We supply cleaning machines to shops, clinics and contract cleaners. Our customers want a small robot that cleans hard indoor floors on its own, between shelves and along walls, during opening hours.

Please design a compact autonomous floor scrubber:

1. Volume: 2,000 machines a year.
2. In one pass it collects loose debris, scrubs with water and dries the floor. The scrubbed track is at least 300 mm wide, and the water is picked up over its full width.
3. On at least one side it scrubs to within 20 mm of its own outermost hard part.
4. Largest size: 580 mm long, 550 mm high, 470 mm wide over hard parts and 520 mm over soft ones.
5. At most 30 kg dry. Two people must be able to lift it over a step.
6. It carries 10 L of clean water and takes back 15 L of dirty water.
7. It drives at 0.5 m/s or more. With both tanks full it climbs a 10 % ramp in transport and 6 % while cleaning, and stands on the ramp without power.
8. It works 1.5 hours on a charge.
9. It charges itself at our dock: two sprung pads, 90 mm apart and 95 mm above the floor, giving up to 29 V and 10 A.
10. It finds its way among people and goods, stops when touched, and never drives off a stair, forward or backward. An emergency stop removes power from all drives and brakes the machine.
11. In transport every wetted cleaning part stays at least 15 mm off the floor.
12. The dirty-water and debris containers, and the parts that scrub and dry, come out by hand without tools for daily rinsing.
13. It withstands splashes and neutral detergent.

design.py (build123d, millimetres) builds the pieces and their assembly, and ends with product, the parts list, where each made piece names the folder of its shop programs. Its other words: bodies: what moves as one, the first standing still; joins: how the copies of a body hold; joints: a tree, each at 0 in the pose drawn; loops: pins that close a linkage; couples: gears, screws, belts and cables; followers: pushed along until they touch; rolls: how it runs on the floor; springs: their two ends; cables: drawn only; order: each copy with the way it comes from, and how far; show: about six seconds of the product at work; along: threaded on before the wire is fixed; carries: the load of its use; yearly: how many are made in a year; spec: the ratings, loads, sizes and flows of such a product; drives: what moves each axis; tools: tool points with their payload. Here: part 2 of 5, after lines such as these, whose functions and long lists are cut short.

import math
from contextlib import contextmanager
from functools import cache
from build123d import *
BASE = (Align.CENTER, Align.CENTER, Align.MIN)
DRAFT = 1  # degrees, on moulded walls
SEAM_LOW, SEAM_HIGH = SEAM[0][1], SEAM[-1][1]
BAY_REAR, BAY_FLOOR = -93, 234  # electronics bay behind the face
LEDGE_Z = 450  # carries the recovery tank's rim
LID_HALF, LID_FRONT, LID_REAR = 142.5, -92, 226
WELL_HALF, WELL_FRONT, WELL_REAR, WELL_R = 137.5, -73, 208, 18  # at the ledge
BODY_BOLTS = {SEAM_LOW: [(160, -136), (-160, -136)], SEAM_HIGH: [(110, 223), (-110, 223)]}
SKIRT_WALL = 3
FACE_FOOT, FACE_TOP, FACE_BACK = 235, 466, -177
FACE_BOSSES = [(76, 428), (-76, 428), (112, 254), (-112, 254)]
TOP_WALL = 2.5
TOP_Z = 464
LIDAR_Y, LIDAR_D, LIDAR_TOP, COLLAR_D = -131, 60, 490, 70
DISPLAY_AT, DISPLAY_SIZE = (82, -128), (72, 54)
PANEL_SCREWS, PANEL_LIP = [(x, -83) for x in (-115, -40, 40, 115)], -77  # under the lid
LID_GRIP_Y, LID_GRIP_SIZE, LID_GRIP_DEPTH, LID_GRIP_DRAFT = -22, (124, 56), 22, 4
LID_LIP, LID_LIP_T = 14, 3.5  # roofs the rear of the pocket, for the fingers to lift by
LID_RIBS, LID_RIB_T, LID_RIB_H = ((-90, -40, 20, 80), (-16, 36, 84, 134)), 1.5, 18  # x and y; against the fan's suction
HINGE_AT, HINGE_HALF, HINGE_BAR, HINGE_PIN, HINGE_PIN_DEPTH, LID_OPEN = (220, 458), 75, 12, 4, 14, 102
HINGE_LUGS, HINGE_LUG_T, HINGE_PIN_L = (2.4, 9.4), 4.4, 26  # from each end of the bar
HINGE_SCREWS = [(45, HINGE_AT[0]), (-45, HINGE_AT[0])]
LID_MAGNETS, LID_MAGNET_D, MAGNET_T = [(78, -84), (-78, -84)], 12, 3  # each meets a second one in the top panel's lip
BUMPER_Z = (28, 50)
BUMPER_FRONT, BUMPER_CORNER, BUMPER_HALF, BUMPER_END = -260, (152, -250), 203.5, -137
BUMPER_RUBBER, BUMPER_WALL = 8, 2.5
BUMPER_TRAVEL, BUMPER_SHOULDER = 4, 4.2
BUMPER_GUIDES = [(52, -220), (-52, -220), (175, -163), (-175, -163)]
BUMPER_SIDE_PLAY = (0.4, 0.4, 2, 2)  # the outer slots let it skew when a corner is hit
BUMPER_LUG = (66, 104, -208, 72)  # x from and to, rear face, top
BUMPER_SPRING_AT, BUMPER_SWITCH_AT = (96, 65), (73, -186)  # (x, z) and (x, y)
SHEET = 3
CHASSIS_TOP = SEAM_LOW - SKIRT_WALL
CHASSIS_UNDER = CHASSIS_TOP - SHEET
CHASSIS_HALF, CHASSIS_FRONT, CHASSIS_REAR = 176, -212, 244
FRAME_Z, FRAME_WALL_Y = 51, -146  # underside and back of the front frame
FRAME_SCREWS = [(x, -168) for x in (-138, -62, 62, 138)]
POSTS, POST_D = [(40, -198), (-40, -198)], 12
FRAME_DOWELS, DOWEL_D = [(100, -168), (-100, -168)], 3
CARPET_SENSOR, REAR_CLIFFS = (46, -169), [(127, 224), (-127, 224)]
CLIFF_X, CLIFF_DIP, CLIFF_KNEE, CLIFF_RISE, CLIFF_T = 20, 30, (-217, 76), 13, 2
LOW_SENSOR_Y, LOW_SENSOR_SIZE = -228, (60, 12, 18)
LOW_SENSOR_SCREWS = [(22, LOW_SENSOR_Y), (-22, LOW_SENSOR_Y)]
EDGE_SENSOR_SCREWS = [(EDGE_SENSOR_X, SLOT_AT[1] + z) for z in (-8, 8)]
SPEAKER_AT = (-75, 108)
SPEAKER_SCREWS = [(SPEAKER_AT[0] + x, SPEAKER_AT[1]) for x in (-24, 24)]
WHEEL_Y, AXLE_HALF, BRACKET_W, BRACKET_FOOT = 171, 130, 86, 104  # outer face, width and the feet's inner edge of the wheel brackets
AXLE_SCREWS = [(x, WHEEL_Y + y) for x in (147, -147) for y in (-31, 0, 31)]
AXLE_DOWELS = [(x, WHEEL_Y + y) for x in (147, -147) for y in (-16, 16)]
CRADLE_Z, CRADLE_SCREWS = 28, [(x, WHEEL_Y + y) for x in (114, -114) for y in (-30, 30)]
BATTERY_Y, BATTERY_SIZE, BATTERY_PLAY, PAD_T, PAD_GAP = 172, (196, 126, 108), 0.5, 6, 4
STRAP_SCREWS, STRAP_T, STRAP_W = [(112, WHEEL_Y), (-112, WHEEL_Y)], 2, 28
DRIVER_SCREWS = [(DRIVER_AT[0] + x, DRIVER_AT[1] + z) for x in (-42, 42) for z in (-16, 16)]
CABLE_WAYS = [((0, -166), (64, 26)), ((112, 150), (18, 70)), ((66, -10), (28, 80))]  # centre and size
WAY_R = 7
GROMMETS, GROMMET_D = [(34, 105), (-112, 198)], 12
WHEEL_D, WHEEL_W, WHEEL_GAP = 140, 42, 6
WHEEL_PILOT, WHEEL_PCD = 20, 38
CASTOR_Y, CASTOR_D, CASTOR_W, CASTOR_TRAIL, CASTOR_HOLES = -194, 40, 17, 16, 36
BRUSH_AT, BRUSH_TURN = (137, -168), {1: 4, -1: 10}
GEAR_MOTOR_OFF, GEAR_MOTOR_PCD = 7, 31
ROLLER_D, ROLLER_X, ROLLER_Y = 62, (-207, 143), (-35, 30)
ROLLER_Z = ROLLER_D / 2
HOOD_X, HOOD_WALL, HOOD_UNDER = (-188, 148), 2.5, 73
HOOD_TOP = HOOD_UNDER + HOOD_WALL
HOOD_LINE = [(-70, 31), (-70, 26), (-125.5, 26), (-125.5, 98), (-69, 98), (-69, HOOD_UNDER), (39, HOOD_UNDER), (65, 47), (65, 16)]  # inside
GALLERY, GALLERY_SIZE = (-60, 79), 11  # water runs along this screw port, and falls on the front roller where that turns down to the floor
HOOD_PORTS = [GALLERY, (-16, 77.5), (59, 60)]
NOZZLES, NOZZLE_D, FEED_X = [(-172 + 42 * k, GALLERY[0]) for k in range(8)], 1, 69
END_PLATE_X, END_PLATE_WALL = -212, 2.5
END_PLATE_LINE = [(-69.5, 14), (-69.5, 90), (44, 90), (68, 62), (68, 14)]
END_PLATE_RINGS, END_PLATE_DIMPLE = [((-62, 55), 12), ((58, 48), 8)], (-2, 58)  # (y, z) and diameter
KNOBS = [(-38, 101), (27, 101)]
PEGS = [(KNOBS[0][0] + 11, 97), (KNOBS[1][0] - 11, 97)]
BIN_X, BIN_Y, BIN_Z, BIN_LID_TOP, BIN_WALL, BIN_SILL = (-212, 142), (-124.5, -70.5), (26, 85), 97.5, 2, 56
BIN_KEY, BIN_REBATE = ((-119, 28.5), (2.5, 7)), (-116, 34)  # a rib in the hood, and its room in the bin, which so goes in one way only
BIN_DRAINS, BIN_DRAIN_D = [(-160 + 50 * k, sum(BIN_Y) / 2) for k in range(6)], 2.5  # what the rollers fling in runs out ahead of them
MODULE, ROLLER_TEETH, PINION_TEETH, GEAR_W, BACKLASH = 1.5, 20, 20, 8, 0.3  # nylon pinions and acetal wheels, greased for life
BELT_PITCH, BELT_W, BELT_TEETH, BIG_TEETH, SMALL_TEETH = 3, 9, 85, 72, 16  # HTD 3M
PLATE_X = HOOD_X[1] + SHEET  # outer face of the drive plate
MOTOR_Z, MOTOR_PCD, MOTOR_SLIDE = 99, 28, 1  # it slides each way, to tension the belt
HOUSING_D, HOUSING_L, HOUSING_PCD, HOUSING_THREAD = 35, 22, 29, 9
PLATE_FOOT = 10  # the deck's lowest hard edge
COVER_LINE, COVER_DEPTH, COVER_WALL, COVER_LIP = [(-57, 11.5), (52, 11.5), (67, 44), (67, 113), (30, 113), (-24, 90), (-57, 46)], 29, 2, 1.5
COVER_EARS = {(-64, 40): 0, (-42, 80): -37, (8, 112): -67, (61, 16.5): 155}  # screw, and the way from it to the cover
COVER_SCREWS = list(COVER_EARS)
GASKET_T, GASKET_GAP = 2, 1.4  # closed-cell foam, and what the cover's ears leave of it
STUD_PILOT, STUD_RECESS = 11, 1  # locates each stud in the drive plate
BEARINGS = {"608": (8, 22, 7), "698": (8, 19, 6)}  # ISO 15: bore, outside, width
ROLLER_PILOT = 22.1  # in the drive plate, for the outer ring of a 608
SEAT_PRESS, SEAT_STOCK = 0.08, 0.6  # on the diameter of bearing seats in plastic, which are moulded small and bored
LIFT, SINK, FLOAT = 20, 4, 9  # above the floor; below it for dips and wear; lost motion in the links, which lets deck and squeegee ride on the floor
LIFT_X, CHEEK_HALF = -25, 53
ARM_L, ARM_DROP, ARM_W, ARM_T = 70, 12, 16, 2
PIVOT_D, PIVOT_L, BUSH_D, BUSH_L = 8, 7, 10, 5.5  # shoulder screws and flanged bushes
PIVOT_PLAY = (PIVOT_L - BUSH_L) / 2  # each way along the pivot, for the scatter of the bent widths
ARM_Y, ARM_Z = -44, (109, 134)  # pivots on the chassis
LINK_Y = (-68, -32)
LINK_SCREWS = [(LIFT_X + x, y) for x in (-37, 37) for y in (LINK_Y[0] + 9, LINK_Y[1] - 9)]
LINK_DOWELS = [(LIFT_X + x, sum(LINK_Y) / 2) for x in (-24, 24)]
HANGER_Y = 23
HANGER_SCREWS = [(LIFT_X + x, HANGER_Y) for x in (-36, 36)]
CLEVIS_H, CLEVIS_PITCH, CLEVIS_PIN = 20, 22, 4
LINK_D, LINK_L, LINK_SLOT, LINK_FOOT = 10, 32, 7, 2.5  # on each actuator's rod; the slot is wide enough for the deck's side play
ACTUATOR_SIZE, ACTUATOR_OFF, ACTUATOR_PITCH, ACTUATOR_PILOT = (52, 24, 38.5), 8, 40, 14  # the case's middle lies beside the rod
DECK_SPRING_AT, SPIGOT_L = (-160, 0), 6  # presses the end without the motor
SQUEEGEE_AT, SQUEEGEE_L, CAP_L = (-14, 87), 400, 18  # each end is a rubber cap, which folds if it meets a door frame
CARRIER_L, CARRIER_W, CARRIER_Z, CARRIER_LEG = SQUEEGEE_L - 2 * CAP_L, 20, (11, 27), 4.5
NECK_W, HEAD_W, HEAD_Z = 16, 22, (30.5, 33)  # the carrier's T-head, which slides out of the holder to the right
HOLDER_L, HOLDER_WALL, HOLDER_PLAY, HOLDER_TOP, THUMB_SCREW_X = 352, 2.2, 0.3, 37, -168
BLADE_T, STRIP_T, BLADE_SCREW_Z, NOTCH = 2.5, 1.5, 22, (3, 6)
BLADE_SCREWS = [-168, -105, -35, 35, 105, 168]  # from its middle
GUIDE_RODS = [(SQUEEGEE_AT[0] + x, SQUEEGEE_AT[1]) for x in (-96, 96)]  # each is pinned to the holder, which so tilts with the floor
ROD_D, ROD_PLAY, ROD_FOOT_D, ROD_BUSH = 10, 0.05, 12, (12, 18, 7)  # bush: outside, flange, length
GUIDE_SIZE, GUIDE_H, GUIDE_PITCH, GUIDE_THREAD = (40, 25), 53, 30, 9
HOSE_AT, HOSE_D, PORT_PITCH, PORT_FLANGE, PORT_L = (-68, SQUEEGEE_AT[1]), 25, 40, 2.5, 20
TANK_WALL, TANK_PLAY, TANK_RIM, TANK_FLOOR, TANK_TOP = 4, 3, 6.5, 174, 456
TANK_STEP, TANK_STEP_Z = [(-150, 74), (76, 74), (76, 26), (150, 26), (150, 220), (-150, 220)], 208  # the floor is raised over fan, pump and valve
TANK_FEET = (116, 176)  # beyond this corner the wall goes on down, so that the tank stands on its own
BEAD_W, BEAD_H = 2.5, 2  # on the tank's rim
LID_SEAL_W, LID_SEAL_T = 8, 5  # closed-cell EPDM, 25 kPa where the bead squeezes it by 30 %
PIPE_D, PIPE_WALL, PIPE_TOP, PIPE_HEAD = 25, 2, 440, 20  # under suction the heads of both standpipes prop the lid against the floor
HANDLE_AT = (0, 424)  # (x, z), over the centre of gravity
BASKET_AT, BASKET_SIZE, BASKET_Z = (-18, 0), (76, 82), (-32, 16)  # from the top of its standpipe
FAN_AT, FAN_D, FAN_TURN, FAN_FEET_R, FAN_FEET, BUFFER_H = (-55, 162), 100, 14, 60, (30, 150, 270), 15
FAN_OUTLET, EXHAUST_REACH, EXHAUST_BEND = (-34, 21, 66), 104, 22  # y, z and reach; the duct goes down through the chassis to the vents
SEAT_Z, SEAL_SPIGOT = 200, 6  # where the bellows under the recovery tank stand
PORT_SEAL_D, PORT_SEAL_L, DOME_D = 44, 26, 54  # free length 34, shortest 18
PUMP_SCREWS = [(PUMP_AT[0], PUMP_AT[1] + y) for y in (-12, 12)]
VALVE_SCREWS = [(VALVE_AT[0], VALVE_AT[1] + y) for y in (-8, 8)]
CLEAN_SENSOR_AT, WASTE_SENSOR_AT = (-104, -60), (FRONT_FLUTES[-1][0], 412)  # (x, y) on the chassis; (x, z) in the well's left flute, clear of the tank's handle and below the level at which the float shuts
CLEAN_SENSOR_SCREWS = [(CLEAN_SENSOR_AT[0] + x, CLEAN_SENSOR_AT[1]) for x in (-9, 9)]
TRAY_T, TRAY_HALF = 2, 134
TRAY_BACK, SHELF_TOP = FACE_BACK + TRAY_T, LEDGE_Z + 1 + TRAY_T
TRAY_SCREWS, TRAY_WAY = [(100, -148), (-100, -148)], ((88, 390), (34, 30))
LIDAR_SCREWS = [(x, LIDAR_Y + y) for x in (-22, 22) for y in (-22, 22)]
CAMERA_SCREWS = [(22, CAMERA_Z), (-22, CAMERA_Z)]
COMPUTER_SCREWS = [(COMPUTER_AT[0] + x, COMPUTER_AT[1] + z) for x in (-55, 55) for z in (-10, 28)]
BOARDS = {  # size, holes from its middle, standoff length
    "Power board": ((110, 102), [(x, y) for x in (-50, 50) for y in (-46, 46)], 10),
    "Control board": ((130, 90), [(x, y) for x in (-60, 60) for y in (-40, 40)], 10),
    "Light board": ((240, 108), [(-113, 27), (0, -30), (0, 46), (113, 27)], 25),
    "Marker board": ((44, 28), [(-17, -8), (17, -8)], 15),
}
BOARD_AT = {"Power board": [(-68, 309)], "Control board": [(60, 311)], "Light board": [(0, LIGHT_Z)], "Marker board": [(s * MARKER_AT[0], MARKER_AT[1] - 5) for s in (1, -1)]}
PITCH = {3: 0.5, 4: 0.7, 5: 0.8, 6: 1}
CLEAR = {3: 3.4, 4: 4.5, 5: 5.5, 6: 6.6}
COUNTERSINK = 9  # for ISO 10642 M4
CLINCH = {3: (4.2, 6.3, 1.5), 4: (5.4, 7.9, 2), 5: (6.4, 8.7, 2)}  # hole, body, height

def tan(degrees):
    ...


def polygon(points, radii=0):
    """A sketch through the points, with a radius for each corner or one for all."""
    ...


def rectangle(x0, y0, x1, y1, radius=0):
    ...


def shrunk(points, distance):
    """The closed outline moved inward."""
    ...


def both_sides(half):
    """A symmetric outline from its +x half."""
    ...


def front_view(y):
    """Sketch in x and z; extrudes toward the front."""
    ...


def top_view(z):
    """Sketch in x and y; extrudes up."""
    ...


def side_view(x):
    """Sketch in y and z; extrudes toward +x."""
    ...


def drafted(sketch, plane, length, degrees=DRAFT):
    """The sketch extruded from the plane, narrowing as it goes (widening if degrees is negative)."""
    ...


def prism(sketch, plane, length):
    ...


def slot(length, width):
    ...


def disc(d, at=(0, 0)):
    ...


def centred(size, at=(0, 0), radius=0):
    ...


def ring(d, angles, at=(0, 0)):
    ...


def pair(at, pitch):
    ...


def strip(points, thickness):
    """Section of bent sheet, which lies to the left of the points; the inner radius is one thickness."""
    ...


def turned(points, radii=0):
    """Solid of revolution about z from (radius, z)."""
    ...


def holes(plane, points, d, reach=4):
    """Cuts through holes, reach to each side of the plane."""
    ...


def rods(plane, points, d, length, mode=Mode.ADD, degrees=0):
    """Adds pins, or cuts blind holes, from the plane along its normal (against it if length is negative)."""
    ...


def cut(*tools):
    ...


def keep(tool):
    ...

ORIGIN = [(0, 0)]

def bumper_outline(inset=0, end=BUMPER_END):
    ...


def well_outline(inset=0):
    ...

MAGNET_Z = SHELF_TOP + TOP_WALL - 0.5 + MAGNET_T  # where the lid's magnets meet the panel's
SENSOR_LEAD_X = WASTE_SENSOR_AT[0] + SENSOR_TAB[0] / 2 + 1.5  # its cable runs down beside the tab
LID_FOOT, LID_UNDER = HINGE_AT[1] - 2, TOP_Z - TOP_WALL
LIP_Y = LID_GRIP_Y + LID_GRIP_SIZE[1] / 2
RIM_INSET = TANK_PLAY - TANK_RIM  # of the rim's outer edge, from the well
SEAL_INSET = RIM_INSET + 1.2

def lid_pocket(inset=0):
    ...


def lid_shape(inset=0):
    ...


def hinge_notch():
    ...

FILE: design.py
def lid_ribs():
    """A frame inside the seal, which lands on the tank's rim, and a grid whose ends centre the tank's mouth and hold it open."""
    under, depth, edge = top_view(LID_UNDER), LID_UNDER - TANK_TOP - 0.5, SEAL_INSET + LID_SEAL_W + 0.1
    with BuildPart(mode=Mode.PRIVATE) as mouth:
        add(prism(well_outline(edge + 1), under, -depth))
        add(drafted(well_outline(TANK_PLAY + TANK_WALL + 1), under.offset(-depth), -LID_RIB_H, 10))
        for head in (Pos(*HOSE_AT) * basket_outline(-4), Pos(*FAN_AT) * float_outline(4)):  # room for basket and float valve
            cut(drafted(head, under, -LID_RIB_H - depth, -1))
    with BuildPart(mode=Mode.PRIVATE) as frame:
        add(drafted(well_outline(edge), under, -depth, 0.5))
        cut(drafted(well_outline(edge + LID_RIB_T), under, -depth, -0.5))
    with BuildPart(mode=Mode.PRIVATE) as ribs:
        for x in LID_RIBS[0]:
            add(drafted(centred((LID_RIB_T, 500), (x, 0)), under, -LID_RIB_H, 0.5))
        for y in LID_RIBS[1]:
            add(drafted(centred((300, LID_RIB_T), (0, y)), under, -LID_RIB_H, 0.5))
        keep(mouth.part)
        add(frame.part)
    return ribs.part


@cache
def lid_moulded():
    (outside, grip), (room, grip_wall), under = lid_shape(), lid_shape(TOP_WALL), LID_UNDER
    y, z = HINGE_AT
    with BuildPart(mode=Mode.PRIVATE) as lid:
        add(outside)
        cut(room)
        add(grip_wall)
        add(lid_ribs())
        cut(grip)
        for x in (side * (HINGE_HALF + at) for side in (1, -1) for at in HINGE_LUGS):
            with BuildPart(mode=Mode.PRIVATE) as lug:
                add(drafted(centred((HINGE_LUG_T, 13), (x, y - 2)), top_view(under + 0.5), -9, 0.5))
                keep(prism(polygon([(y - 9, under + 1), (y - 5, z - 5), (y + 4.6, z - 5), (y + 3.5, under + 1)], [0, 3, 4, 0]), side_view(-100), 200))
            add(lug.part)
        cut(hinge_notch())
        rods(top_view(under), LID_MAGNETS, LID_MAGNET_D + 2.4, -2.5)
        rods(top_view(MAGNET_Z), LID_MAGNETS, LID_MAGNET_D + 0.1, MAGNET_T, Mode.SUBTRACT)
        rods(top_view(MAGNET_Z + 0.5), LID_MAGNETS, LID_MAGNET_D + 1, LID_FOOT - MAGNET_Z - 1, Mode.SUBTRACT)  # the rim clears the panel's magnets
    return lid.part


@cache
def make_lid():
    with BuildPart() as lid:
        add(lid_moulded())
        holes(side_view(0), [HINGE_AT], HINGE_PIN + 0.2, HINGE_HALF + HINGE_LUGS[-1] + HINGE_LUG_T)
    return lid.part


@cache
def make_lid_lip():
    """Bonded in, as the lid's mould can't form the undercut"""
    with BuildPart() as lip:
        add(drafted(lid_pocket(-0.03), top_view(TOP_Z), -LID_LIP_T, LID_GRIP_DRAFT))
        keep(drafted(rectangle(-LID_HALF, LIP_Y, LID_HALF, LID_REAR), top_view(TOP_Z), -LID_LIP_T, 20))
    return lip.part


@cache
def make_lid_seal():
    with BuildPart() as seal:
        extrude(well_outline(SEAL_INSET), LID_SEAL_T)
        extrude(well_outline(SEAL_INSET + LID_SEAL_W), LID_SEAL_T, mode=Mode.SUBTRACT)
    return seal.part


HINGE_PIN_RISE = HINGE_AT[1] - LEDGE_Z - 1


@cache
def make_hinge_bar():
    with BuildPart() as bar:
        add(prism(centred((HINGE_BAR, HINGE_BAR), (0, HINGE_BAR / 2), 3), side_view(-HINGE_HALF), 2 * HINGE_HALF))
        for side in (1, -1):
            rods(side_view(side * HINGE_HALF), [(0, HINGE_PIN_RISE)], HINGE_PIN - 0.02, -side * HINGE_PIN_DEPTH, Mode.SUBTRACT)
        with Locations(*((x, 0, HINGE_BAR) for x, _ in HINGE_SCREWS)):
            CounterSinkHole(CLEAR[4] / 2, COUNTERSINK / 2, counter_sink_angle=90)
    return bar.part


def bumper_web_edge():
    """The rear edge of the bumper's web, round castor, sensors and brush motors."""
    half = [(38, -236), (42, -208), (60, -208), (64, -202), (108, -202), (110, -226), (134, -226), (165, -188), (165, BUMPER_END + 5)]
    return polygon(both_sides(half), [3] * 8 + [0, 0] + [3] * 8)


BUMPER_WEB = FRAME_Z - 3.8  # its underside


@cache
def bumper_wall(inset):
    return drafted(bumper_outline(BUMPER_RUBBER + inset, BUMPER_END + 20 * bool(inset)), top_view(BUMPER_Z[1]), BUMPER_Z[0] + 2 - BUMPER_Z[1], -0.5)


@cache
def make_bumper_carrier():
    x0, x1, y, top = BUMPER_LUG
    with BuildPart() as hollow:
        add(bumper_wall(BUMPER_WALL))
        split(bisect_by=top_view(BUMPER_WEB), keep=Keep.BOTTOM)
    with BuildPart() as carrier:
        add(bumper_wall(0))
        cut(hollow.part)
        cut(prism(bumper_web_edge(), top_view(BUMPER_WEB - 1), 6))
        for side in (1, -1):  # lugs for springs and switches
            add(drafted(rectangle(side * x0, y - 3, side * x1, y), top_view(BUMPER_Z[1]), top - BUMPER_Z[1], 0.5))
            for x in (x0 + 1, x1 - 1):
                add(drafted(centred((2, 9), (side * x, y - 6)), top_view(BUMPER_Z[1]), 12, 0.5))
        for (x, at), play in zip(BUMPER_GUIDES, BUMPER_SIDE_PLAY):  # slide pads and slots
            centre = Pos(x, at - BUMPER_TRAVEL / 2) * Rot(0, 0, 90)
            add(prism(centre * slot(14 + BUMPER_TRAVEL, 14), top_view(BUMPER_Z[1]), 0.8))
            cut(drafted(Pos(x, at - BUMPER_TRAVEL / 2) * centred((PIVOT_D + play, PIVOT_D + BUMPER_TRAVEL), radius=2), top_view(BUMPER_WEB), 5, -0.5))
    return carrier.part


@cache
def make_bumper_strip():
    with BuildPart() as rubber:
        add(prism(bumper_outline(0, BUMPER_END + 30), top_view(BUMPER_Z[0]), BUMPER_Z[1] - BUMPER_Z[0]))
        fillet(rubber.edges().filter_by(lambda e: e.center().Y < BUMPER_END + 20 and abs(e.tangent_at(0.5).Z) < 0.1), 6)
        split(bisect_by=front_view(BUMPER_END))
        cut(drafted(bumper_outline(BUMPER_RUBBER, BUMPER_END + 20), top_view(BUMPER_Z[1]), -25, -0.5))
    return rubber.part


# ======== Recovery tank ========
DOME_Z = SEAT_Z + PORT_SEAL_L


def plain_tank(inset=0):
    with BuildPart(mode=Mode.PRIVATE) as plain:
        add(drafted(well_outline(TANK_PLAY + inset), top_view(TANK_TOP), TANK_FLOOR + inset - TANK_TOP))
        fillet(plain.edges().group_by(Axis.Z)[0], 8 - inset)
    return plain.part


def floor_pockets(grow=0):
    """Under the floor: the step, a hood over the deck's actuator, and a dome over each bellows."""
    hood = centred([s + 2 * (6 + grow) for s in ACTUATOR_SIZE[:2]], (LIFT_X + ACTUATOR_OFF, HANGER_Y), 8 + grow)
    plans = [(polygon(shrunk(TANK_STEP, -grow), [r + grow * (1 - 2 * (k == 1)) for k, r in enumerate([12] * 6)]), TANK_STEP_Z), (hood, CHASSIS_TOP + ACTUATOR_SIZE[2] + 6),
             *((disc(DOME_D + 2 * grow, at), DOME_Z) for at in (HOSE_AT, FAN_AT))]
    pockets = []
    for plan, top in plans:
        with BuildPart(mode=Mode.PRIVATE) as pocket:
            add(drafted(plan, top_view(top + grow), -70, -DRAFT))
            fillet(pocket.edges().group_by(Axis.Z)[-1], 2 + grow)
        pockets.append(pocket.part)
    return pockets


@cache
def tank_shape(inset=0):
    with BuildPart(mode=Mode.PRIVATE) as tank:
        add(plain_tank(inset))
        for pocket in floor_pockets(inset):
            cut(pocket)
    return tank.part


def tank_feet():
    step, (x, y) = top_view(TANK_STEP_Z), TANK_FEET
    outline = lambda inset: well_outline(TANK_PLAY + (TANK_TOP - TANK_STEP_Z) * tan(DRAFT) + inset)
    with BuildPart(mode=Mode.PRIVATE) as feet:
        for side in (1, -1):
            add(drafted(rectangle(side * x, y, side * 150, 220), step, TANK_FLOOR - TANK_STEP_Z))
        keep(drafted(outline(0), step, TANK_FLOOR - TANK_STEP_Z))
        cut(drafted(outline(TANK_WALL), step, TANK_FLOOR - TANK_STEP_Z, -DRAFT))
    return feet.part


@cache
def tank_moulded():
    floor, rim, bead = top_view(DOME_Z + TANK_WALL), top_view(TANK_TOP), SEAL_INSET + (LID_SEAL_W - BEAD_W) / 2
    with BuildPart(mode=Mode.PRIVATE) as tank:
        add(prism(well_outline(bead), rim, BEAD_H))
        cut(prism(well_outline(bead + BEAD_W), rim, BEAD_H))
        add(drafted(well_outline(RIM_INSET), rim, LEDGE_Z - TANK_TOP))
        cut(prism(well_outline(RIM_INSET + 2.5), rim.offset(-TANK_WALL), -4))  # leaves a lip that stands on the ledge
        add([tank_shape(), tank_feet()])
        cut(tank_shape(TANK_WALL))
        rods(floor, [HOSE_AT, FAN_AT], PIPE_D + 4.5, 14, degrees=DRAFT)  # sockets for the standpipes
        rods(floor, [HOSE_AT, FAN_AT], PIPE_D, 15, Mode.SUBTRACT, -0.5)
        holes(floor, [HOSE_AT, FAN_AT], PIPE_D - 2 * PIPE_WALL, TANK_WALL + 1)
    return tank.part


@cache
def make_recovery_tank():
    with BuildPart() as tank:
        add(tank_moulded())
        holes(front_view(0), [HANDLE_AT], PIPE_D, WELL_REAR)  # the handle goes through both walls
    return tank.part


PIPE_L = PIPE_TOP - DOME_Z - TANK_WALL
HANDLE_L = WELL_REAR - WELL_FRONT - 2 * TANK_PLAY - 2


def tube(d, wall, length):
    with BuildPart() as pipe:
        Cylinder(d / 2, length, align=BASE)
        Hole(d / 2 - wall)
    return pipe.part


@cache
def make_standpipe():
    return tube(PIPE_D, PIPE_WALL, PIPE_L)


@cache
def make_tank_handle():
    return tube(PIPE_D, PIPE_WALL, HANDLE_L)


def basket_outline(inset=0):
    return centred([s - 2 * inset for s in BASKET_SIZE], BASKET_AT, 16 - inset)


def basket_sleeve(grow=0):
    """The room in the sleeve, whose shoulder at z = 0 rests on the standpipe, or with grow the sleeve itself."""
    r, foot, top = PIPE_D / 2 + 0.1 + grow, BASKET_Z[0], PIPE_HEAD - 2 + grow
    bore = r - PIPE_WALL
    return turned([(0, foot), (r - foot * tan(0.5), foot), (r, grow), (bore, grow), (bore - PIPE_HEAD * tan(0.5), top), (0, top)])


def basket_shape(inset=0):
    foot, rim = BASKET_Z
    with BuildPart(mode=Mode.PRIVATE) as cup:
        add(drafted(basket_outline(inset), top_view(rim), foot + inset - rim))
        fillet(cup.edges().group_by(Axis.Z)[0], 3 - inset)
    return cup.part


def basket_spout():
    """Opens the side of the sleeve's head; what it leaves of the cap stays within the bore, so that the mould draws."""
    with BuildPart(mode=Mode.PRIVATE) as spout:
        add(drafted(rectangle(-PIPE_D, -9.5, 0, 9.5), top_view(2), PIPE_HEAD, -DRAFT))
        rods(top_view(2), ORIGIN, PIPE_D - 2 * PIPE_WALL, PIPE_HEAD, Mode.SUBTRACT, 0.5)
    return spout.part


@cache
def make_basket():
    """The cap turns the jet against the basket's far wall, away from the fan's intake, and the water falls through the slots."""
    with BuildPart() as basket:
        add(basket_shape())
        cut(basket_shape(2))
        add(basket_sleeve(2))
        cut(basket_sleeve(), basket_spout())
        with BuildSketch(top_view(BASKET_Z[0])):
            with Locations((-33, 0)):
                with GridLocations(0, 6, 1, 11):
                    SlotOverall(26, 2.5)
        extrude(amount=3, mode=Mode.SUBTRACT)
    return basket.part


def port_flange():
    return slot(PORT_PITCH + 10, HOSE_D + 6)


@cache
def make_hose_port():
    with BuildPart() as port:
        extrude(port_flange(), PORT_FLANGE)
        rods(top_view(PORT_FLANGE), ORIGIN, HOSE_D + 0.2, PORT_L, degrees=0.5)  # takes 25 mm hose
        chamfer(port.edges().group_by(Axis.Z)[-1], 0.6)
        rods(Plane.XY, ORIGIN, HOSE_D - 4.6, PORT_L + PORT_FLANGE, Mode.SUBTRACT, 0.5)
        holes(Plane.XY, pair((0, 0), PORT_PITCH), CLEAR[3])
    return port.part


def tank_port_bore():
    r, foot, top = HOSE_D / 2 - 2.3, -SHEET - PORT_L, SEAT_Z - CHASSIS_TOP + SEAL_SPIGOT
    return turned([(0, foot), (r + 0.2, foot), (r, 0), (r + top * tan(0.6), top), (0, top)])


@cache
def make_tank_port():
    """On the chassis plate: it takes the 25 mm hose below and a bellows above."""
    seat = SEAT_Z - CHASSIS_TOP
    with BuildPart() as port:
        extrude(port_flange(), PORT_FLANGE)
        rods(Plane.XY, ORIGIN, HOSE_D + 0.2, -SHEET - PORT_L, degrees=0.5)
        chamfer(port.edges().group_by(Axis.Z)[0], 0.6)
        rods(Plane.XY, ORIGIN, HOSE_D + 4, seat, degrees=DRAFT)
        rods(top_view(seat), ORIGIN, HOSE_D + 0.3, SEAL_SPIGOT, degrees=DRAFT)
        cut(tank_port_bore())
        holes(Plane.XY, pair((0, 0), PORT_PITCH), CLEAR[3])
    return port.part


# ======== Chassis, laser-cut and bent, built where it stands
def square(at, pitch):
    return [(at[0] + x * pitch / 2, at[1] + y * pitch / 2) for x in (-1, 1) for y in (-1, 1)]


def gear_motor_screws(side):
    x, y = BRUSH_AT
    return ring(GEAR_MOTOR_PCD, (30, 150, 210, 330), (side * x, y - GEAR_MOTOR_OFF))


def switch_screws(side):
    return pair((side * BUMPER_SWITCH_AT[0], BUMPER_SWITCH_AT[1]), 22)


CASTOR_SCREWS = square((0, CASTOR_Y), CASTOR_HOLES)
SPRING_RODS = [(side * BUMPER_SPRING_AT[0], BUMPER_SPRING_AT[1]) for side in (1, -1)]
GUIDE_SCREWS = [p for rod in GUIDE_RODS for p in pair(rod, GUIDE_PITCH)]
FAN_BUFFERS = ring(2 * FAN_FEET_R, [FAN_TURN + angle for angle in FAN_FEET], FAN_AT)
EXHAUST_AT = tuple((Pos(*FAN_AT) * Rot(0, 0, FAN_TURN) * Pos(-EXHAUST_REACH, FAN_OUTLET[0])).position)[:2]
DECK_LIFT_AT = (LIFT_X, HANGER_Y)
DECK_CLEVIS = pair(DECK_LIFT_AT, CLEVIS_PITCH)
SQUEEGEE_CLEVISES = [p for at in (SQUEEGEE_AT, *GUIDE_RODS) for p in pair(at, CLEVIS_PITCH)]
PORT_SCREWS, TANK_PORT_SCREWS = pair(HOSE_AT, PORT_PITCH), ring(PORT_PITCH, (90, 270), HOSE_AT)


def actuator_screws(at):
    return pair((at[0] + ACTUATOR_OFF, at[1]), ACTUATOR_PITCH)

@cache
def make_chassis_plate():
    x, y, top = CHASSIS_HALF - 2 * SHEET, CHASSIS_REAR - 2 * SHEET, top_view(CHASSIS_TOP)
    flange_foot, hump = CHASSIS_TOP - 19, SEAM_HIGH - SKIRT_WALL
    with BuildPart() as plate:
        outline = both_sides([(22, -190), (22, CHASSIS_FRONT), (134, CHASSIS_FRONT), (x, -166), (x, y - 20), (x - 20, y)])
        add(prism(polygon(outline, 3), top, -SHEET))
        add(prism(strip([(CHASSIS_HALF, flange_foot), (CHASSIS_HALF, CHASSIS_TOP), (-CHASSIS_HALF, CHASSIS_TOP), (-CHASSIS_HALF, flange_foot)], SHEET), front_view(100), 224))
        add(prism(strip([(y - 5, CHASSIS_UNDER), (CHASSIS_REAR, CHASSIS_UNDER), (CHASSIS_REAR, hump), (CHASSIS_REAR - 33, hump)], SHEET), side_view(-126), 252))
        for at, size in CABLE_WAYS:
            cut(prism(centred(size, at, WAY_R), top, -SHEET))
        holes(top, [HOSE_AT], HOSE_D + 0.6)
        holes(top, [EXHAUST_AT], HOSE_D + 7)
        holes(top, [DECK_LIFT_AT], ACTUATOR_PILOT + 0.2)
        holes(top, GROMMETS, GROMMET_D)
        holes(top, REAR_CLIFFS, 8.3)
        holes(top, FRAME_DOWELS + AXLE_DOWELS + LINK_DOWELS, DOWEL_D)
        holes(top, GUIDE_RODS, ROD_D + 3)
        holes(top, [DECK_SPRING_AT, *TANK_PORT_SCREWS], CLINCH[3][0])
        holes(top, CLEAN_SENSOR_SCREWS, CLEAR[3])
        holes(top, BODY_BOLTS[SEAM_HIGH], 14)  # for the key
        holes(top, BODY_BOLTS[SEAM_LOW], CLEAR[6])
        holes(top_view(hump), BODY_BOLTS[SEAM_HIGH], CLEAR[6])
        holes(top, FRAME_SCREWS + POSTS + AXLE_SCREWS + LINK_SCREWS, CLEAR[5])
        holes(top, GUIDE_SCREWS + actuator_screws(DECK_LIFT_AT) + actuator_screws(SQUEEGEE_AT) + PUMP_SCREWS + VALVE_SCREWS, CLEAR[4])
        holes(top, FAN_BUFFERS, CLINCH[4][0])
        holes(front_view(CHASSIS_REAR), DRIVER_SCREWS, CLEAR[4])
    return plate.part


@cache
def make_front_frame():
    base, wall, bend = top_view(FRAME_Z), front_view(FRAME_WALL_Y), FRAME_WALL_Y - 2 * SHEET
    x0, x1, lug_y, _ = BUMPER_LUG
    with BuildPart() as frame:
        add(prism(strip([(-236, FRAME_Z), (FRAME_WALL_Y, FRAME_Z), (FRAME_WALL_Y, CHASSIS_UNDER), (-182, CHASSIS_UNDER)], SHEET), side_view(-190), 380))
        keep(prism(polygon(both_sides([(50, -235), (140, -227), (185, -172), (185, bend - 1), (176, bend - 1), (176, -140)]), [0, 6, 6, 2, 0, 0, 0, 0, 2, 6, 6, 0]), top_view(40), 120))
        for a, b in ((-190, -152), (-48, 48), (152, 190)):  # two tabs are left of the top flange
            cut(prism(rectangle(a, -190, b, -140), top_view(CHASSIS_UNDER - 2 * SHEET - 1), 10))
        for side in (1, -1):
            cut(prism(rectangle(side * (x0 - 2), BUMPER_FRONT, side * (x1 + 2), lug_y + BUMPER_TRAVEL + 2, 2), base, SHEET))  # the bumper's lugs slide in from the front
            holes(base, [(side * BRUSH_AT[0], BRUSH_AT[1])], 12.3)
            holes(base, gear_motor_screws(side), CLEAR[3])
            holes(base, switch_screws(side), CLINCH[3][0])
        holes(base, CASTOR_SCREWS, CLINCH[4][0])
        holes(base, BUMPER_GUIDES, CLINCH[5][0])
        holes(base, POSTS, CLEAR[5])
        holes(base, LOW_SENSOR_SCREWS, CLEAR[3])
        holes(base, [CARPET_SENSOR], 8.3)
        holes(wall, SPRING_RODS + EDGE_SENSOR_SCREWS + SPEAKER_SCREWS, CLEAR[3])
        holes(wall, [SPEAKER_AT, *ring(18, range(0, 360, 60), SPEAKER_AT)], 5)
        holes(top_view(CHASSIS_UNDER), FRAME_SCREWS, CLINCH[5][0])
        holes(top_view(CHASSIS_UNDER), FRAME_DOWELS, DOWEL_D)
    return frame.part


CLIFF_BACK = Plane(Pos(0, *CLIFF_KNEE) * Rot(90 + CLIFF_DIP, 0, 0) * Pos(0, CLIFF_RISE))  # of the bracket's leaning top; it faces the floor ahead
FRONT_CLIFFS = [(CLIFF_X, 0), (-CLIFF_X, 0)]


@cache
def make_cliff_bracket():
    (y, _), foot, half = CLIFF_KNEE, FRAME_Z + SHEET, LOW_SENSOR_SIZE[0] / 2
    _, *top = CLIFF_BACK.from_local_coords((0, 9))
    with BuildPart() as bracket:
        add(prism(strip([(LOW_SENSOR_Y - 6, foot), (y, foot), CLIFF_KNEE, tuple(top)], CLIFF_T), side_view(-half), 2 * half))
        holes(top_view(foot), LOW_SENSOR_SCREWS, CLEAR[3])
        holes(CLIFF_BACK, FRONT_CLIFFS, 8.3)
    return bracket.part


POST_L = CHASSIS_UNDER - FRAME_Z - SHEET


def tapped_rod(d, length, thread, ends):
    with BuildPart() as rod:
        Cylinder(d / 2, length, align=BASE)
        chamfer(rod.edges().filter_by(GeomType.CIRCLE), 0.5)
        for z, way in ((0, 1), (length, -1))[:ends]:
            rods(top_view(z), ORIGIN, thread, way * (2 * thread + 2), Mode.SUBTRACT)
            rods(top_view(z), ORIGIN, thread - PITCH[thread], way * (2 * thread + 5), Mode.SUBTRACT)
    return rod.part


@cache
def make_frame_post():
    return tapped_rod(POST_D, POST_L, 5, 2)


WHEEL_AT = (WHEEL_Y, WHEEL_D / 2)
WHEEL_SCREWS = ring(WHEEL_PCD, range(45, 360, 90), WHEEL_AT)


BATTERY_Z = CRADLE_Z + SHEET
STRAP_UNDER = BATTERY_Z + BATTERY_SIZE[2] + PAD_GAP


@cache
def make_wheel_bracket():
    """The left one; the right one is the same, turned round."""
    x, under = AXLE_HALF, CHASSIS_UNDER - SHEET
    left = lambda spots: [p for p in spots if p[0] > 0]
    with BuildPart() as bracket:
        add(prism(strip([(BRACKET_FOOT, BATTERY_Z), (x, BATTERY_Z), (x, under), (x + 30, under)], SHEET), front_view(WHEEL_Y + BRACKET_W / 2), BRACKET_W))
        cut(prism(centred((80, STRAP_W + 6), (x, WHEEL_Y)), top_view(BATTERY_Z), 2 * SHEET + 1))  # lets the strap's foot pass
        holes(side_view(x), [WHEEL_AT], WHEEL_PILOT + 0.2)
        holes(side_view(x), WHEEL_SCREWS, CLEAR[6])
        holes(top_view(under), left(AXLE_SCREWS), CLINCH[5][0])
        holes(top_view(under), left(AXLE_DOWELS), DOWEL_D)
        holes(top_view(BATTERY_Z), left(CRADLE_SCREWS), CLINCH[5][0])
    return bracket.part


@cache
def make_battery_cradle():
    """Ties the wheel brackets' feet, and comes out downward with the battery."""
    front, rear = (BATTERY_Y + s * (BATTERY_SIZE[1] / 2 + BATTERY_PLAY + SHEET) for s in (-1, 1))
    with BuildPart() as cradle:
        add(prism(centred((2 * (AXLE_HALF - SHEET), BRACKET_W), (0, WHEEL_Y), 4), top_view(CRADLE_Z), SHEET))
        add(prism(strip([(front, CRADLE_Z + 24), (front, CRADLE_Z), (rear, CRADLE_Z), (rear, CRADLE_Z + 24)], SHEET), side_view(-80), 160))
        holes(top_view(CRADLE_Z), CRADLE_SCREWS, CLEAR[5])
        holes(top_view(CRADLE_Z), STRAP_SCREWS, CLEAR[4])
    return cradle.part


@cache
def make_battery_strap():
    x, top, foot = BATTERY_SIZE[0] / 2 + BATTERY_PLAY, STRAP_UNDER, STRAP_SCREWS[0][0] + 9
    with BuildPart() as strap:
        add(prism(strip([(-foot, BATTERY_Z), (-x, BATTERY_Z), (-x, top), (x, top), (x, BATTERY_Z), (foot, BATTERY_Z)], STRAP_T), front_view(WHEEL_Y + STRAP_W / 2), STRAP_W))
        holes(top_view(BATTERY_Z), STRAP_SCREWS, CLINCH[4][0])
    return strap.part


@cache
def make_battery_pad():
    """Firm foam; the strap squeezes it by a third."""
    with BuildPart() as pad:
        extrude(centred((BATTERY_SIZE[0] - 16, STRAP_W), radius=3), PAD_T)
    return pad.part


def board_holes(name):
    _, spots, _ = BOARDS[name]
    return [(x + u, z + v) for x, z in BOARD_AT[name] for u, v in spots]


@cache
def make_tray():
    foot, wall, shelf, end = BAY_FLOOR + 1, front_view(TRAY_BACK), top_view(SHELF_TOP), PANEL_LIP
    with BuildPart() as tray:
        add(prism(strip([(end, SHELF_TOP), (FACE_BACK, SHELF_TOP), (FACE_BACK, foot), (TRAY_SCREWS[0][1] + 8, foot)], TRAY_T), side_view(-140), 280))
        keep(prism(polygon(both_sides([(120, foot - 1), (120, foot + 8), (TRAY_HALF, 272), (TRAY_HALF, SHELF_TOP + 1)])), front_view(0), 200))
        for side, reach in ((1, DISPLAY_AT[0] + DISPLAY_SIZE[0] / 2), (-1, 150)):  # room for display and stop button
            cut(prism(rectangle(side * 46, -163, side * reach, -95, 4), shelf, -TRAY_T))
        cut(prism(rectangle(-70, -166, 70, -130, 4), top_view(foot), TRAY_T))  # over the tunnel
        cut(prism(rectangle(WASTE_SENSOR_AT[0] - 11, -102, SENSOR_LEAD_X + 6, end + 5, 2), shelf, -TRAY_T))  # for the waste level sensor and its cable
        holes(shelf, [(0, LIDAR_Y)], 22)
        holes(shelf, LIDAR_SCREWS, CLEAR[3])
        holes(shelf, PANEL_SCREWS, CLEAR[4])
        holes(top_view(foot), TRAY_SCREWS, CLEAR[4])
        holes(wall, FACE_BOSSES, CLEAR[4])
        holes(wall, CAMERA_SCREWS + COMPUTER_SCREWS, CLEAR[3])
        holes(wall, [p for name in BOARDS for p in board_holes(name)], CLINCH[3][0])
        (x, z), size = TRAY_WAY
        for side in (1, -1):  # one for the cables of camera and lights, one for air
            cut(prism(centred(size, (side * x, z), WAY_R), wall, TRAY_T))
    return tray.part


# ======== Lifts
ARM_ANGLE = math.degrees(math.asin(ARM_DROP / ARM_L))
DECK_PIVOT_Y = ARM_Y + math.sqrt(ARM_L**2 - ARM_DROP**2)
FRAME_PIVOTS, DECK_PIVOTS = [(ARM_Y, z) for z in ARM_Z], [(DECK_PIVOT_Y, z - ARM_DROP) for z in ARM_Z]
ARM_HALF, ARM_WEB = CHEEK_HALF + PIVOT_PLAY + 1 + ARM_T, ARM_W / 2 + 2 * ARM_T + 0.5


@cache
def make_link_bracket():
    x0, x1, foot, (y0, y1) = LIFT_X - CHEEK_HALF, LIFT_X + CHEEK_HALF, ARM_Z[0] - 9, LINK_Y
    with BuildPart() as bracket:
        add(prism(strip([(x1, foot), (x1, CHASSIS_UNDER), (x0, CHASSIS_UNDER), (x0, foot)], SHEET), front_view(y1), y1 - y0))
        cut(prism(polygon([(y0, foot), (ARM_Y - 7, foot), (y0, ARM_Z[1])]), side_view(x0), x1 - x0))  # clear of the raised hood
        holes(side_view(LIFT_X), FRAME_PIVOTS, CLINCH[5][0], CHEEK_HALF + 1)
        holes(top_view(CHASSIS_UNDER), LINK_SCREWS, CLINCH[5][0])
        holes(top_view(CHASSIS_UNDER), LINK_DOWELS, DOWEL_D)
    return bracket.part


@cache
def make_deck_hanger():
    x0, x1, top = LIFT_X - CHEEK_HALF, LIFT_X + CHEEK_HALF, CHASSIS_UNDER - LIFT - 0.5
    with BuildPart() as hanger:
        add(prism(strip([(x0, top), (x0, HOOD_TOP), (x1, HOOD_TOP), (x1, top)], SHEET), front_view(HANGER_Y + 14), 26))
        holes(side_view(LIFT_X), DECK_PIVOTS, CLINCH[5][0], CHEEK_HALF + 1)
        holes(top_view(HOOD_TOP), HANGER_SCREWS, CLINCH[4][0])
        holes(top_view(HOOD_TOP), DECK_CLEVIS, CLEAR[4])
    return hanger.part


@cache
def make_lift_arm():
    """Two links and the web that ties them; the origin lies between the chassis pivots."""
    half, top = ARM_W / 2, ARM_WEB
    with BuildPart() as arm:
        add(prism(strip([(ARM_HALF, -half), (ARM_HALF, top), (-ARM_HALF, top), (-ARM_HALF, -half)], ARM_T), front_view(ARM_L + half), ARM_L + ARM_W))
        with BuildSketch(side_view(0)):
            add(Pos(ARM_L / 2, 0) * slot(ARM_L + ARM_W, ARM_W))
            add(rectangle(17, 0, 35, top + 1))
        extrude(amount=ARM_HALF + 1, both=True, mode=Mode.INTERSECT)
        holes(side_view(0), [(0, 0), (ARM_L, 0)], BUSH_D, ARM_HALF + 1)
    return arm.part


CLEVIS_L, CLEVIS_GAP, CLEVIS_EAR, CLEVIS_BASE, CLEVIS_TOP = 32, ROD_FOOT_D + 0.4, 3, 6, CLEVIS_H + 5


def clevis_section():
    ear = CLEVIS_GAP / 2 + CLEVIS_EAR
    return polygon(both_sides([(ear, 0), (ear, CLEVIS_TOP), (CLEVIS_GAP / 2, CLEVIS_TOP), (CLEVIS_GAP / 2, CLEVIS_BASE)]), 0.5)


@cache
def make_clevis():
    with BuildPart() as clevis:
        add(prism(clevis_section(), side_view(-CLEVIS_L / 2), CLEVIS_L))
        holes(front_view(0), [(0, CLEVIS_H)], CLEVIS_PIN + 0.1, 10)
        holes(Plane.XY, pair((0, 0), CLEVIS_PITCH), 4, CLEVIS_BASE + 1)
    return clevis.part


LINK_PIN = LINK_L - LINK_FOOT - CLEVIS_PIN / 2 + 0.02  # from its tapped end to the pin that hangs in it


def link_slot():
    length = CLEVIS_PIN + FLOAT
    return Pos(0, LINK_L - LINK_FOOT - length / 2) * Rot(0, 0, 90) * slot(length, LINK_SLOT)


@cache
def make_lift_link():
    """It only pulls: let down, it leaves its load lying on the floor."""
    with BuildPart() as link:
        add(tapped_rod(LINK_D, LINK_L, 5, 1))
        cut(prism(link_slot(), front_view(LINK_D), 2 * LINK_D))
    return link.part


# ======== Squeegee, about the middle of its length on the floor ========
def from_squeegee(points):
    return [(x - SQUEEGEE_AT[0], y - SQUEEGEE_AT[1]) for x, y in points]


CHANNEL_W = CARRIER_W - 2 * CARRIER_LEG
SUCTION_SLOT, HOLDER_PORT_D, THUMB_SCREW_AT = (30, CHANNEL_W), 16, (THUMB_SCREW_X, 0)


def carrier_section():
    half, neck, head, (z0, z1), (z2, z3) = CARRIER_W / 2, NECK_W / 2, HEAD_W / 2, CARRIER_Z, HEAD_Z
    return polygon(both_sides([(head, z3), (head, z2), (neck, z2), (neck, z1), (half, z1), (half, z0), (CHANNEL_W / 2, z0), (CHANNEL_W / 2, z1)]), 0.5)


@cache
def make_squeegee_carrier():
    top, roof = top_view(HEAD_Z[1]), HEAD_Z[1] - CARRIER_Z[1] + 1
    with BuildPart() as carrier:
        add(prism(carrier_section(), side_view(-CARRIER_L / 2), CARRIER_L))
        cut(prism(Pos(*from_squeegee([HOSE_AT])[0]) * slot(*SUCTION_SLOT), top, -roof))
        holes(top, [THUMB_SCREW_AT], 4, roof)
        holes(front_view(0), [(x, BLADE_SCREW_Z) for x in BLADE_SCREWS], 3, CARRIER_W)
    return carrier.part


def holder_section():
    inside, lip, shelf = HEAD_W / 2 + HOLDER_PLAY, NECK_W / 2 + HOLDER_PLAY, HEAD_Z[0] - HOLDER_PLAY
    outside, foot = inside + HOLDER_WALL, shelf - HOLDER_WALL
    return polygon(both_sides([(outside, HOLDER_TOP), (outside, foot), (lip, foot), (lip, shelf), (inside, shelf), (inside, HEAD_Z[1])]), 0.5)


def holder_fork():
    """Open to the right; its end stops the carrier's thumb screw."""
    return Pos(THUMB_SCREW_X - 10, 0) * slot(20 + CLEAR[4], CLEAR[4])


@cache
def make_squeegee_holder():
    top, roof = top_view(HOLDER_TOP), HOLDER_TOP - HEAD_Z[1]
    with BuildPart() as holder:
        add(prism(holder_section(), side_view(-HOLDER_L / 2), HOLDER_L))
        cut(prism(holder_fork(), top, -roof))
        holes(top, from_squeegee([HOSE_AT]), HOLDER_PORT_D, roof)
        holes(top, from_squeegee(PORT_SCREWS), 3, roof)
        with Locations(*(Pos(*p, HEAD_Z[1]) * Rot(180, 0, 0) for p in from_squeegee(SQUEEGEE_CLEVISES))):
            CounterSinkHole(CLEAR[4] / 2, COUNTERSINK / 2, roof, 90)
    return holder.part


def blade(notched):
    with BuildPart() as rubber:
        with BuildSketch():
            add(rectangle(-SQUEEGEE_L / 2, 0, SQUEEGEE_L / 2, CARRIER_Z[1]))
            if notched:  # let water in, also when the blade is bent over
                with GridLocations(40, 0, 9, 1):
                    Rectangle(NOTCH[0], 2 * NOTCH[1], mode=Mode.SUBTRACT)
        extrude(amount=BLADE_T)
        holes(Plane.XY, [(x, BLADE_SCREW_Z) for x in BLADE_SCREWS], CLEAR[3])
    return rubber.part


@cache
def make_front_blade():
    return blade(True)


@cache
def make_rear_blade():
    return blade(False)


@cache
def make_clamp_strip():
    with BuildPart() as bar:
        extrude(rectangle(-CARRIER_L / 2, CARRIER_Z[0] + 3, CARRIER_L / 2, CARRIER_Z[1], 2), STRIP_T)
        holes(Plane.XY, [(x, BLADE_SCREW_Z) for x in BLADE_SCREWS], CLEAR[3])
    return bar.part


def plug_shape():
    return drafted(rectangle(-CARRIER_W / 2, 0.5, CARRIER_W / 2, CARRIER_Z[1], 0.5), Plane.XY, CAP_L, 0.6)


@cache
def make_squeegee_plug():
    """The cap on the carrier's end, which is z = 0; y is up. Its tongue is bonded into the channel."""
    half, side, (foot, top), wall = CARRIER_W / 2 + 1, CHANNEL_W / 2 + 1, CARRIER_Z, 3.5
    with BuildPart() as plug:
        add(plug_shape())
        cut(drafted(polygon(both_sides([(half, -1), (half, foot), (side, foot), (side, top - wall)])), Plane.XY, CAP_L - wall, 0.6))
        add(drafted(rectangle(-CHANNEL_W / 2, top - wall, CHANNEL_W / 2, top, 0.6), Plane.XY, -8, 0.6))
    return plug.part


SQUEEGEE_PIN_Z, GUIDE_FOOT = HOLDER_TOP + CLEVIS_H, CHASSIS_UNDER - GUIDE_H - 1
ROD_EYE = 5  # from its foot to the pin


def rod_profile():
    """Foot, whose shoulder is the upper stop; the length that runs in the bushes; groove for the E-clip that is the lower stop."""
    foot, r, groove = ROD_FOOT_D / 2, (ROD_D - ROD_PLAY) / 2, 4
    shoulder, clip = (z - SQUEEGEE_PIN_Z + ROD_EYE for z in (GUIDE_FOOT - LIFT, CHASSIS_TOP + SINK))
    end = clip + 4
    return [(0, 0), (foot - 0.5, 0), (foot, 0.5), (foot, shoulder), (r, shoulder), (r, clip), (groove, clip), (groove, clip + 1.1), (r, clip + 1.1), (r, end - 1), (r - 1, end), (0, end)]


@cache
def make_guide_rod():
    with BuildPart() as rod:
        add(turned(rod_profile()))
        holes(front_view(0), [(0, ROD_EYE)], CLEVIS_PIN + 0.3, ROD_FOOT_D)
    return rod.part


GUIDE_RECESS = 1.1  # for the upper bush's flange, which the chassis plate shuts in


@cache
def make_squeegee_guide():
    """The origin lies on the rod's axis, under the chassis plate."""
    with BuildPart() as guide:
        extrude(centred(GUIDE_SIZE), -GUIDE_H)
        holes(Plane.XY, ORIGIN, ROD_BUSH[0], GUIDE_H + 1)
        rods(Plane.XY, ORIGIN, ROD_BUSH[1] + 0.5, -GUIDE_RECESS, Mode.SUBTRACT)
        rods(Plane.XY, pair((0, 0), GUIDE_PITCH), 4, -GUIDE_THREAD, Mode.SUBTRACT)
        rods(Plane.XY, pair((0, 0), GUIDE_PITCH), 4 - PITCH[4], -GUIDE_THREAD - 2, Mode.SUBTRACT)
    return guide.part


# ======== Brush deck ========
ROLLERS = [(y, ROLLER_Z) for y in ROLLER_Y]
MESH = MODULE * (ROLLER_TEETH + PINION_TEETH) / 2
PINION_HALF = MODULE * PINION_TEETH / 2
PINION_Z = ROLLER_Z + math.sqrt(MESH**2 - ((ROLLER_Y[1] - ROLLER_Y[0]) / 2 - PINION_HALF) ** 2)
IDLER_AT, PULLEY_AT = ((sum(ROLLER_Y) / 2 + s * PINION_HALF, PINION_Z) for s in (-1, 1))
BIG_R, SMALL_R = (n * BELT_PITCH / (2 * math.pi) for n in (BIG_TEETH, SMALL_TEETH))


def belt_centres():
    centres = 50
    for _ in range(20):
        a = math.asin((BIG_R - SMALL_R) / centres)
        centres = (BELT_PITCH * BELT_TEETH - BIG_R * (math.pi + 2 * a) - SMALL_R * (math.pi - 2 * a)) / (2 * math.cos(a))
    return centres


BELT_C = belt_centres()
MOTOR_AT = (PULLEY_AT[0] + math.sqrt(BELT_C**2 - (MOTOR_Z - PINION_Z) ** 2), MOTOR_Z)
MOTOR_SCREWS = ring(MOTOR_PCD, (30, 150, 270), MOTOR_AT)
HOUSING_ANGLES = (90, 210, 330)
HOUSING_SCREWS = [p for at in ROLLERS for p in ring(HOUSING_PCD, HOUSING_ANGLES, at)]
PORT_BORE, PORT_THREAD, FEED_THREAD, HOOD_DRAIN_D = 4.2, 14, 7.2, 8


def hood_section():
    (y, z), half = GALLERY, GALLERY_SIZE / 2
    with BuildSketch(mode=Mode.PRIVATE) as section:
        add(strip(HOOD_LINE, HOOD_WALL))
        add(rectangle(HOOD_LINE[5][0] + 1, HOOD_TOP - 1, y + half, z + half, 1.4))  # the elbow seals on its flat
        for at, size in zip(HOOD_PORTS[1:], (9.5, 10)):
            add(disc(size, at))
        add(centred(BIN_KEY[1], BIN_KEY[0], 1))
        with Locations(*HOOD_PORTS):
            Circle(PORT_BORE / 2, mode=Mode.SUBTRACT)
    return section.sketch


@cache
def make_roller_hood():
    with BuildPart() as hood:
        add(prism(hood_section(), side_view(HOOD_X[0]), HOOD_X[1] - HOOD_X[0]))
        for x, way in zip(HOOD_X, (1, -1)):
            rods(side_view(x), HOOD_PORTS, 5, way * PORT_THREAD, Mode.SUBTRACT)
        rods(top_view(HOOD_UNDER - 2), NOZZLES, NOZZLE_D, GALLERY[1] - HOOD_UNDER + 2, Mode.SUBTRACT)
        for d, depth in ((5, FEED_THREAD), (PORT_BORE, FEED_THREAD + 1.2)):
            rods(top_view(GALLERY[1] + GALLERY_SIZE / 2), [(FEED_X, GALLERY[0])], d, -depth, Mode.SUBTRACT)
        holes(top_view(HOOD_TOP), HANGER_SCREWS + DECK_CLEVIS, CLEAR[4])
        holes(top_view(HOOD_TOP), [DECK_SPRING_AT], CLEAR[3])
        holes(top_view(BIN_Z[0]), BIN_DRAINS, HOOD_DRAIN_D)
    return hood.part


@cache
def make_drive_plate():
    face = side_view(PLATE_X)
    with BuildPart() as plate:
        add(prism(polygon([(-128, 23.5), (-73, 23.5), (-66, PLATE_FOOT), (68.5, PLATE_FOOT), (68.5, 120), (-4, 120), (-60, 100.5), (-128, 100.5)], 3), face, -SHEET))
        holes(face, ROLLERS, ROLLER_PILOT)
        for at, d in ((MOTOR_AT, 18.2), *((p, CLEAR[3]) for p in MOTOR_SCREWS)):
            cut(prism(Pos(*at) * slot(d + 2 * MOTOR_SLIDE, d), face, -SHEET))
        holes(face, HOUSING_SCREWS, CLEAR[3])
        holes(face, HOOD_PORTS, CLEAR[5])
        holes(face, [IDLER_AT, PULLEY_AT], CLINCH[5][0])
        rods(face, [IDLER_AT, PULLEY_AT], STUD_PILOT, -STUD_RECESS, Mode.SUBTRACT)
        holes(face, COVER_SCREWS, CLINCH[3][0])
    return plate.part


END_FRAME_X = HOOD_X[0] - SHEET


@cache
def make_end_frame():
    face = side_view(END_FRAME_X)
    with BuildPart() as frame:
        add(prism(polygon([(-69.5, 69), (39, 69), (63, 45), (68, 45), (68, 63), (44, 91), (44, 110), (-55, 110), (-69.5, 91)], [2, 4, 1, 1, 4, 4, 6, 6, 4]), face, SHEET))
        holes(face, HOOD_PORTS, CLEAR[5])
        holes(face, KNOBS, CLINCH[5][0])
        holes(face, PEGS, 4.2)
    return frame.part


IDLER_BEARING_X, CAP_D = END_PLATE_X + 4, 23


@cache
def end_plate_shape(inset=0):
    (y0, z0), *corners, (y1, z1) = END_PLATE_LINE
    outline = shrunk([(y0, z0 - 30 * bool(inset)), *corners, (y1, z1 - 30 * bool(inset))], inset)
    return drafted(polygon(outline, [4, 5 - inset, 8 - inset, 8 - inset, 4]), side_view(END_FRAME_X), END_PLATE_X + inset - END_FRAME_X)


def bored(size, stock=0):
    """Diameter of a bearing's seat in plastic."""
    return BEARINGS[size][1] - SEAT_PRESS - stock


END_BOSS_L = 9.5


@cache
def end_plate_moulded():
    """The bearings go in from inside, so that the rollers push them against their shoulders."""
    outer, inner, (_, bore, _) = side_view(END_PLATE_X), side_view(END_PLATE_X + END_PLATE_WALL), BEARINGS["608"]
    (y0, z0), (_, z1), *_, (y1, _) = END_PLATE_LINE
    with BuildPart(mode=Mode.PRIVATE) as plate:
        add(end_plate_shape())
        cut(end_plate_shape(END_PLATE_WALL))
        for y, _ in ROLLERS:  # ribs on the outside
            add(prism(rectangle(y - 1, ROLLER_Z, y + 1, z1 - 1), outer, -1.5))
        add(prism(rectangle(y0 + 1, 70, 58, 72), outer, -1.5))
        add(prism(rectangle(y0 + 1, ROLLER_Z - 1, y1 - 1, ROLLER_Z + 1), outer, -1.5))
        rods(outer, ROLLERS, bore + 7, -2)
        for at, d in END_PLATE_RINGS:
            rods(outer, [at], d, -1.5)
            rods(outer, [at], d - 3.5, -1.5, Mode.SUBTRACT)
        rods(outer, [END_PLATE_DIMPLE], 5, 0.8, Mode.SUBTRACT)
        rods(inner, ROLLERS, bore + 7, END_BOSS_L, degrees=DRAFT)  # bearing bosses
        rods(side_view(IDLER_BEARING_X), ROLLERS, bored("608", SEAT_STOCK), END_BOSS_L, Mode.SUBTRACT, -0.5)
        rods(side_view(IDLER_BEARING_X - 1.8), ROLLERS, CAP_D - 0.3, -7, Mode.SUBTRACT, -DRAFT)
        holes(inner, ROLLERS, bore - 4, 12)
        for y, z in KNOBS:  # ears
            add(prism(polygon([(y - 16, z1 - 2), (y + 16, z1 - 2), (y + 14, z + 8), (y - 14, z + 8)], [0, 0, 5, 5]), side_view(END_FRAME_X), -SHEET))
        holes(side_view(END_FRAME_X), KNOBS, CLEAR[5])
        rods(side_view(END_FRAME_X), PEGS, 4, SHEET, degrees=3)
    return plate.part


@cache
def make_end_plate():
    with BuildPart() as plate:
        add(end_plate_moulded())
        rods(side_view(IDLER_BEARING_X), ROLLERS, bored("608"), END_BOSS_L, Mode.SUBTRACT)
    return plate.part

COVER_RIM, COVER_EAR_T = PLATE_X + GASKET_GAP, 2.5


def cover_outline(inset=0):
    return polygon(shrunk(COVER_LINE, inset), 8 - inset)


def cover_shape(inset=0):
    with BuildPart(mode=Mode.PRIVATE) as cup:
        add(drafted(cover_outline(inset), side_view(COVER_RIM), COVER_DEPTH - GASKET_GAP - inset))
        fillet(cup.edges().group_by(Axis.X)[-1], 3 - inset)
    return cup.part


@cache
def make_belt_cover():
    rim = side_view(COVER_RIM)
    with BuildPart() as cover:
        add(cover_shape())
        add(prism(cover_outline(-COVER_LIP), rim, COVER_EAR_T))
        for at, toward in COVER_EARS.items():
            add(prism(Pos(*at) * Rot(0, 0, toward) * Pos(4, 0) * slot(18, 10), rim, COVER_EAR_T))
        rods(rim, COVER_SCREWS, 7, -GASKET_GAP)  # they stand on the plate, and set the gasket's squeeze
        cut(cover_shape(COVER_WALL))
        holes(rim, COVER_SCREWS, CLEAR[3])
    return cover.part


@cache
def make_cover_gasket():
    with BuildPart() as gasket:
        extrude(cover_outline(-COVER_LIP), GASKET_T)
        extrude(cover_outline(COVER_WALL), GASKET_T, mode=Mode.SUBTRACT)
    return gasket.part


def gear_outline(teeth):
    """Involute teeth, 20 degrees; one points along +x."""
    pitch = MODULE * teeth / 2
    base, root, tip = pitch * math.cos(math.radians(20)), pitch - 1.25 * MODULE, pitch + MODULE
    involute = lambda r: math.tan(math.acos(base / r)) - math.acos(base / r)
    half = lambda r: (math.pi * MODULE / 2 - BACKLASH / 2) / (2 * pitch) + involute(pitch) - involute(max(r, base))
    with BuildSketch(mode=Mode.PRIVATE) as outline:
        with BuildLine():
            for k in range(teeth):
                point = lambda r, side, k=k: (r * math.cos(2 * math.pi * k / teeth + side * half(r)), r * math.sin(2 * math.pi * k / teeth + side * half(r)))
                for side in (-1, 1):
                    Line(point(root, side), point(base, side))
                    ThreePointArc(point(base, side), point(pitch, side), point(tip, side))
                Line(point(tip, -1), point(tip, 1))
                Line(point(root, 1), point(root, -1, k + 1))
        make_face()
    return outline.sketch


def pulley_outline(teeth):
    """HTD 3M grooves; one lies along +x."""
    r = teeth * BELT_PITCH / (2 * math.pi) - 0.38
    with BuildSketch(mode=Mode.PRIVATE) as outline:
        Circle(r)
        with PolarLocations(r, teeth):
            SlotOverall(2.6, 2.1, mode=Mode.SUBTRACT)
    return outline.sketch


SHAFT_D, SHAFT_FLATS = 8, 6
ROLLER_GEAR_RIM = MODULE * ROLLER_TEETH / 2 - 4.5  # its inner radius
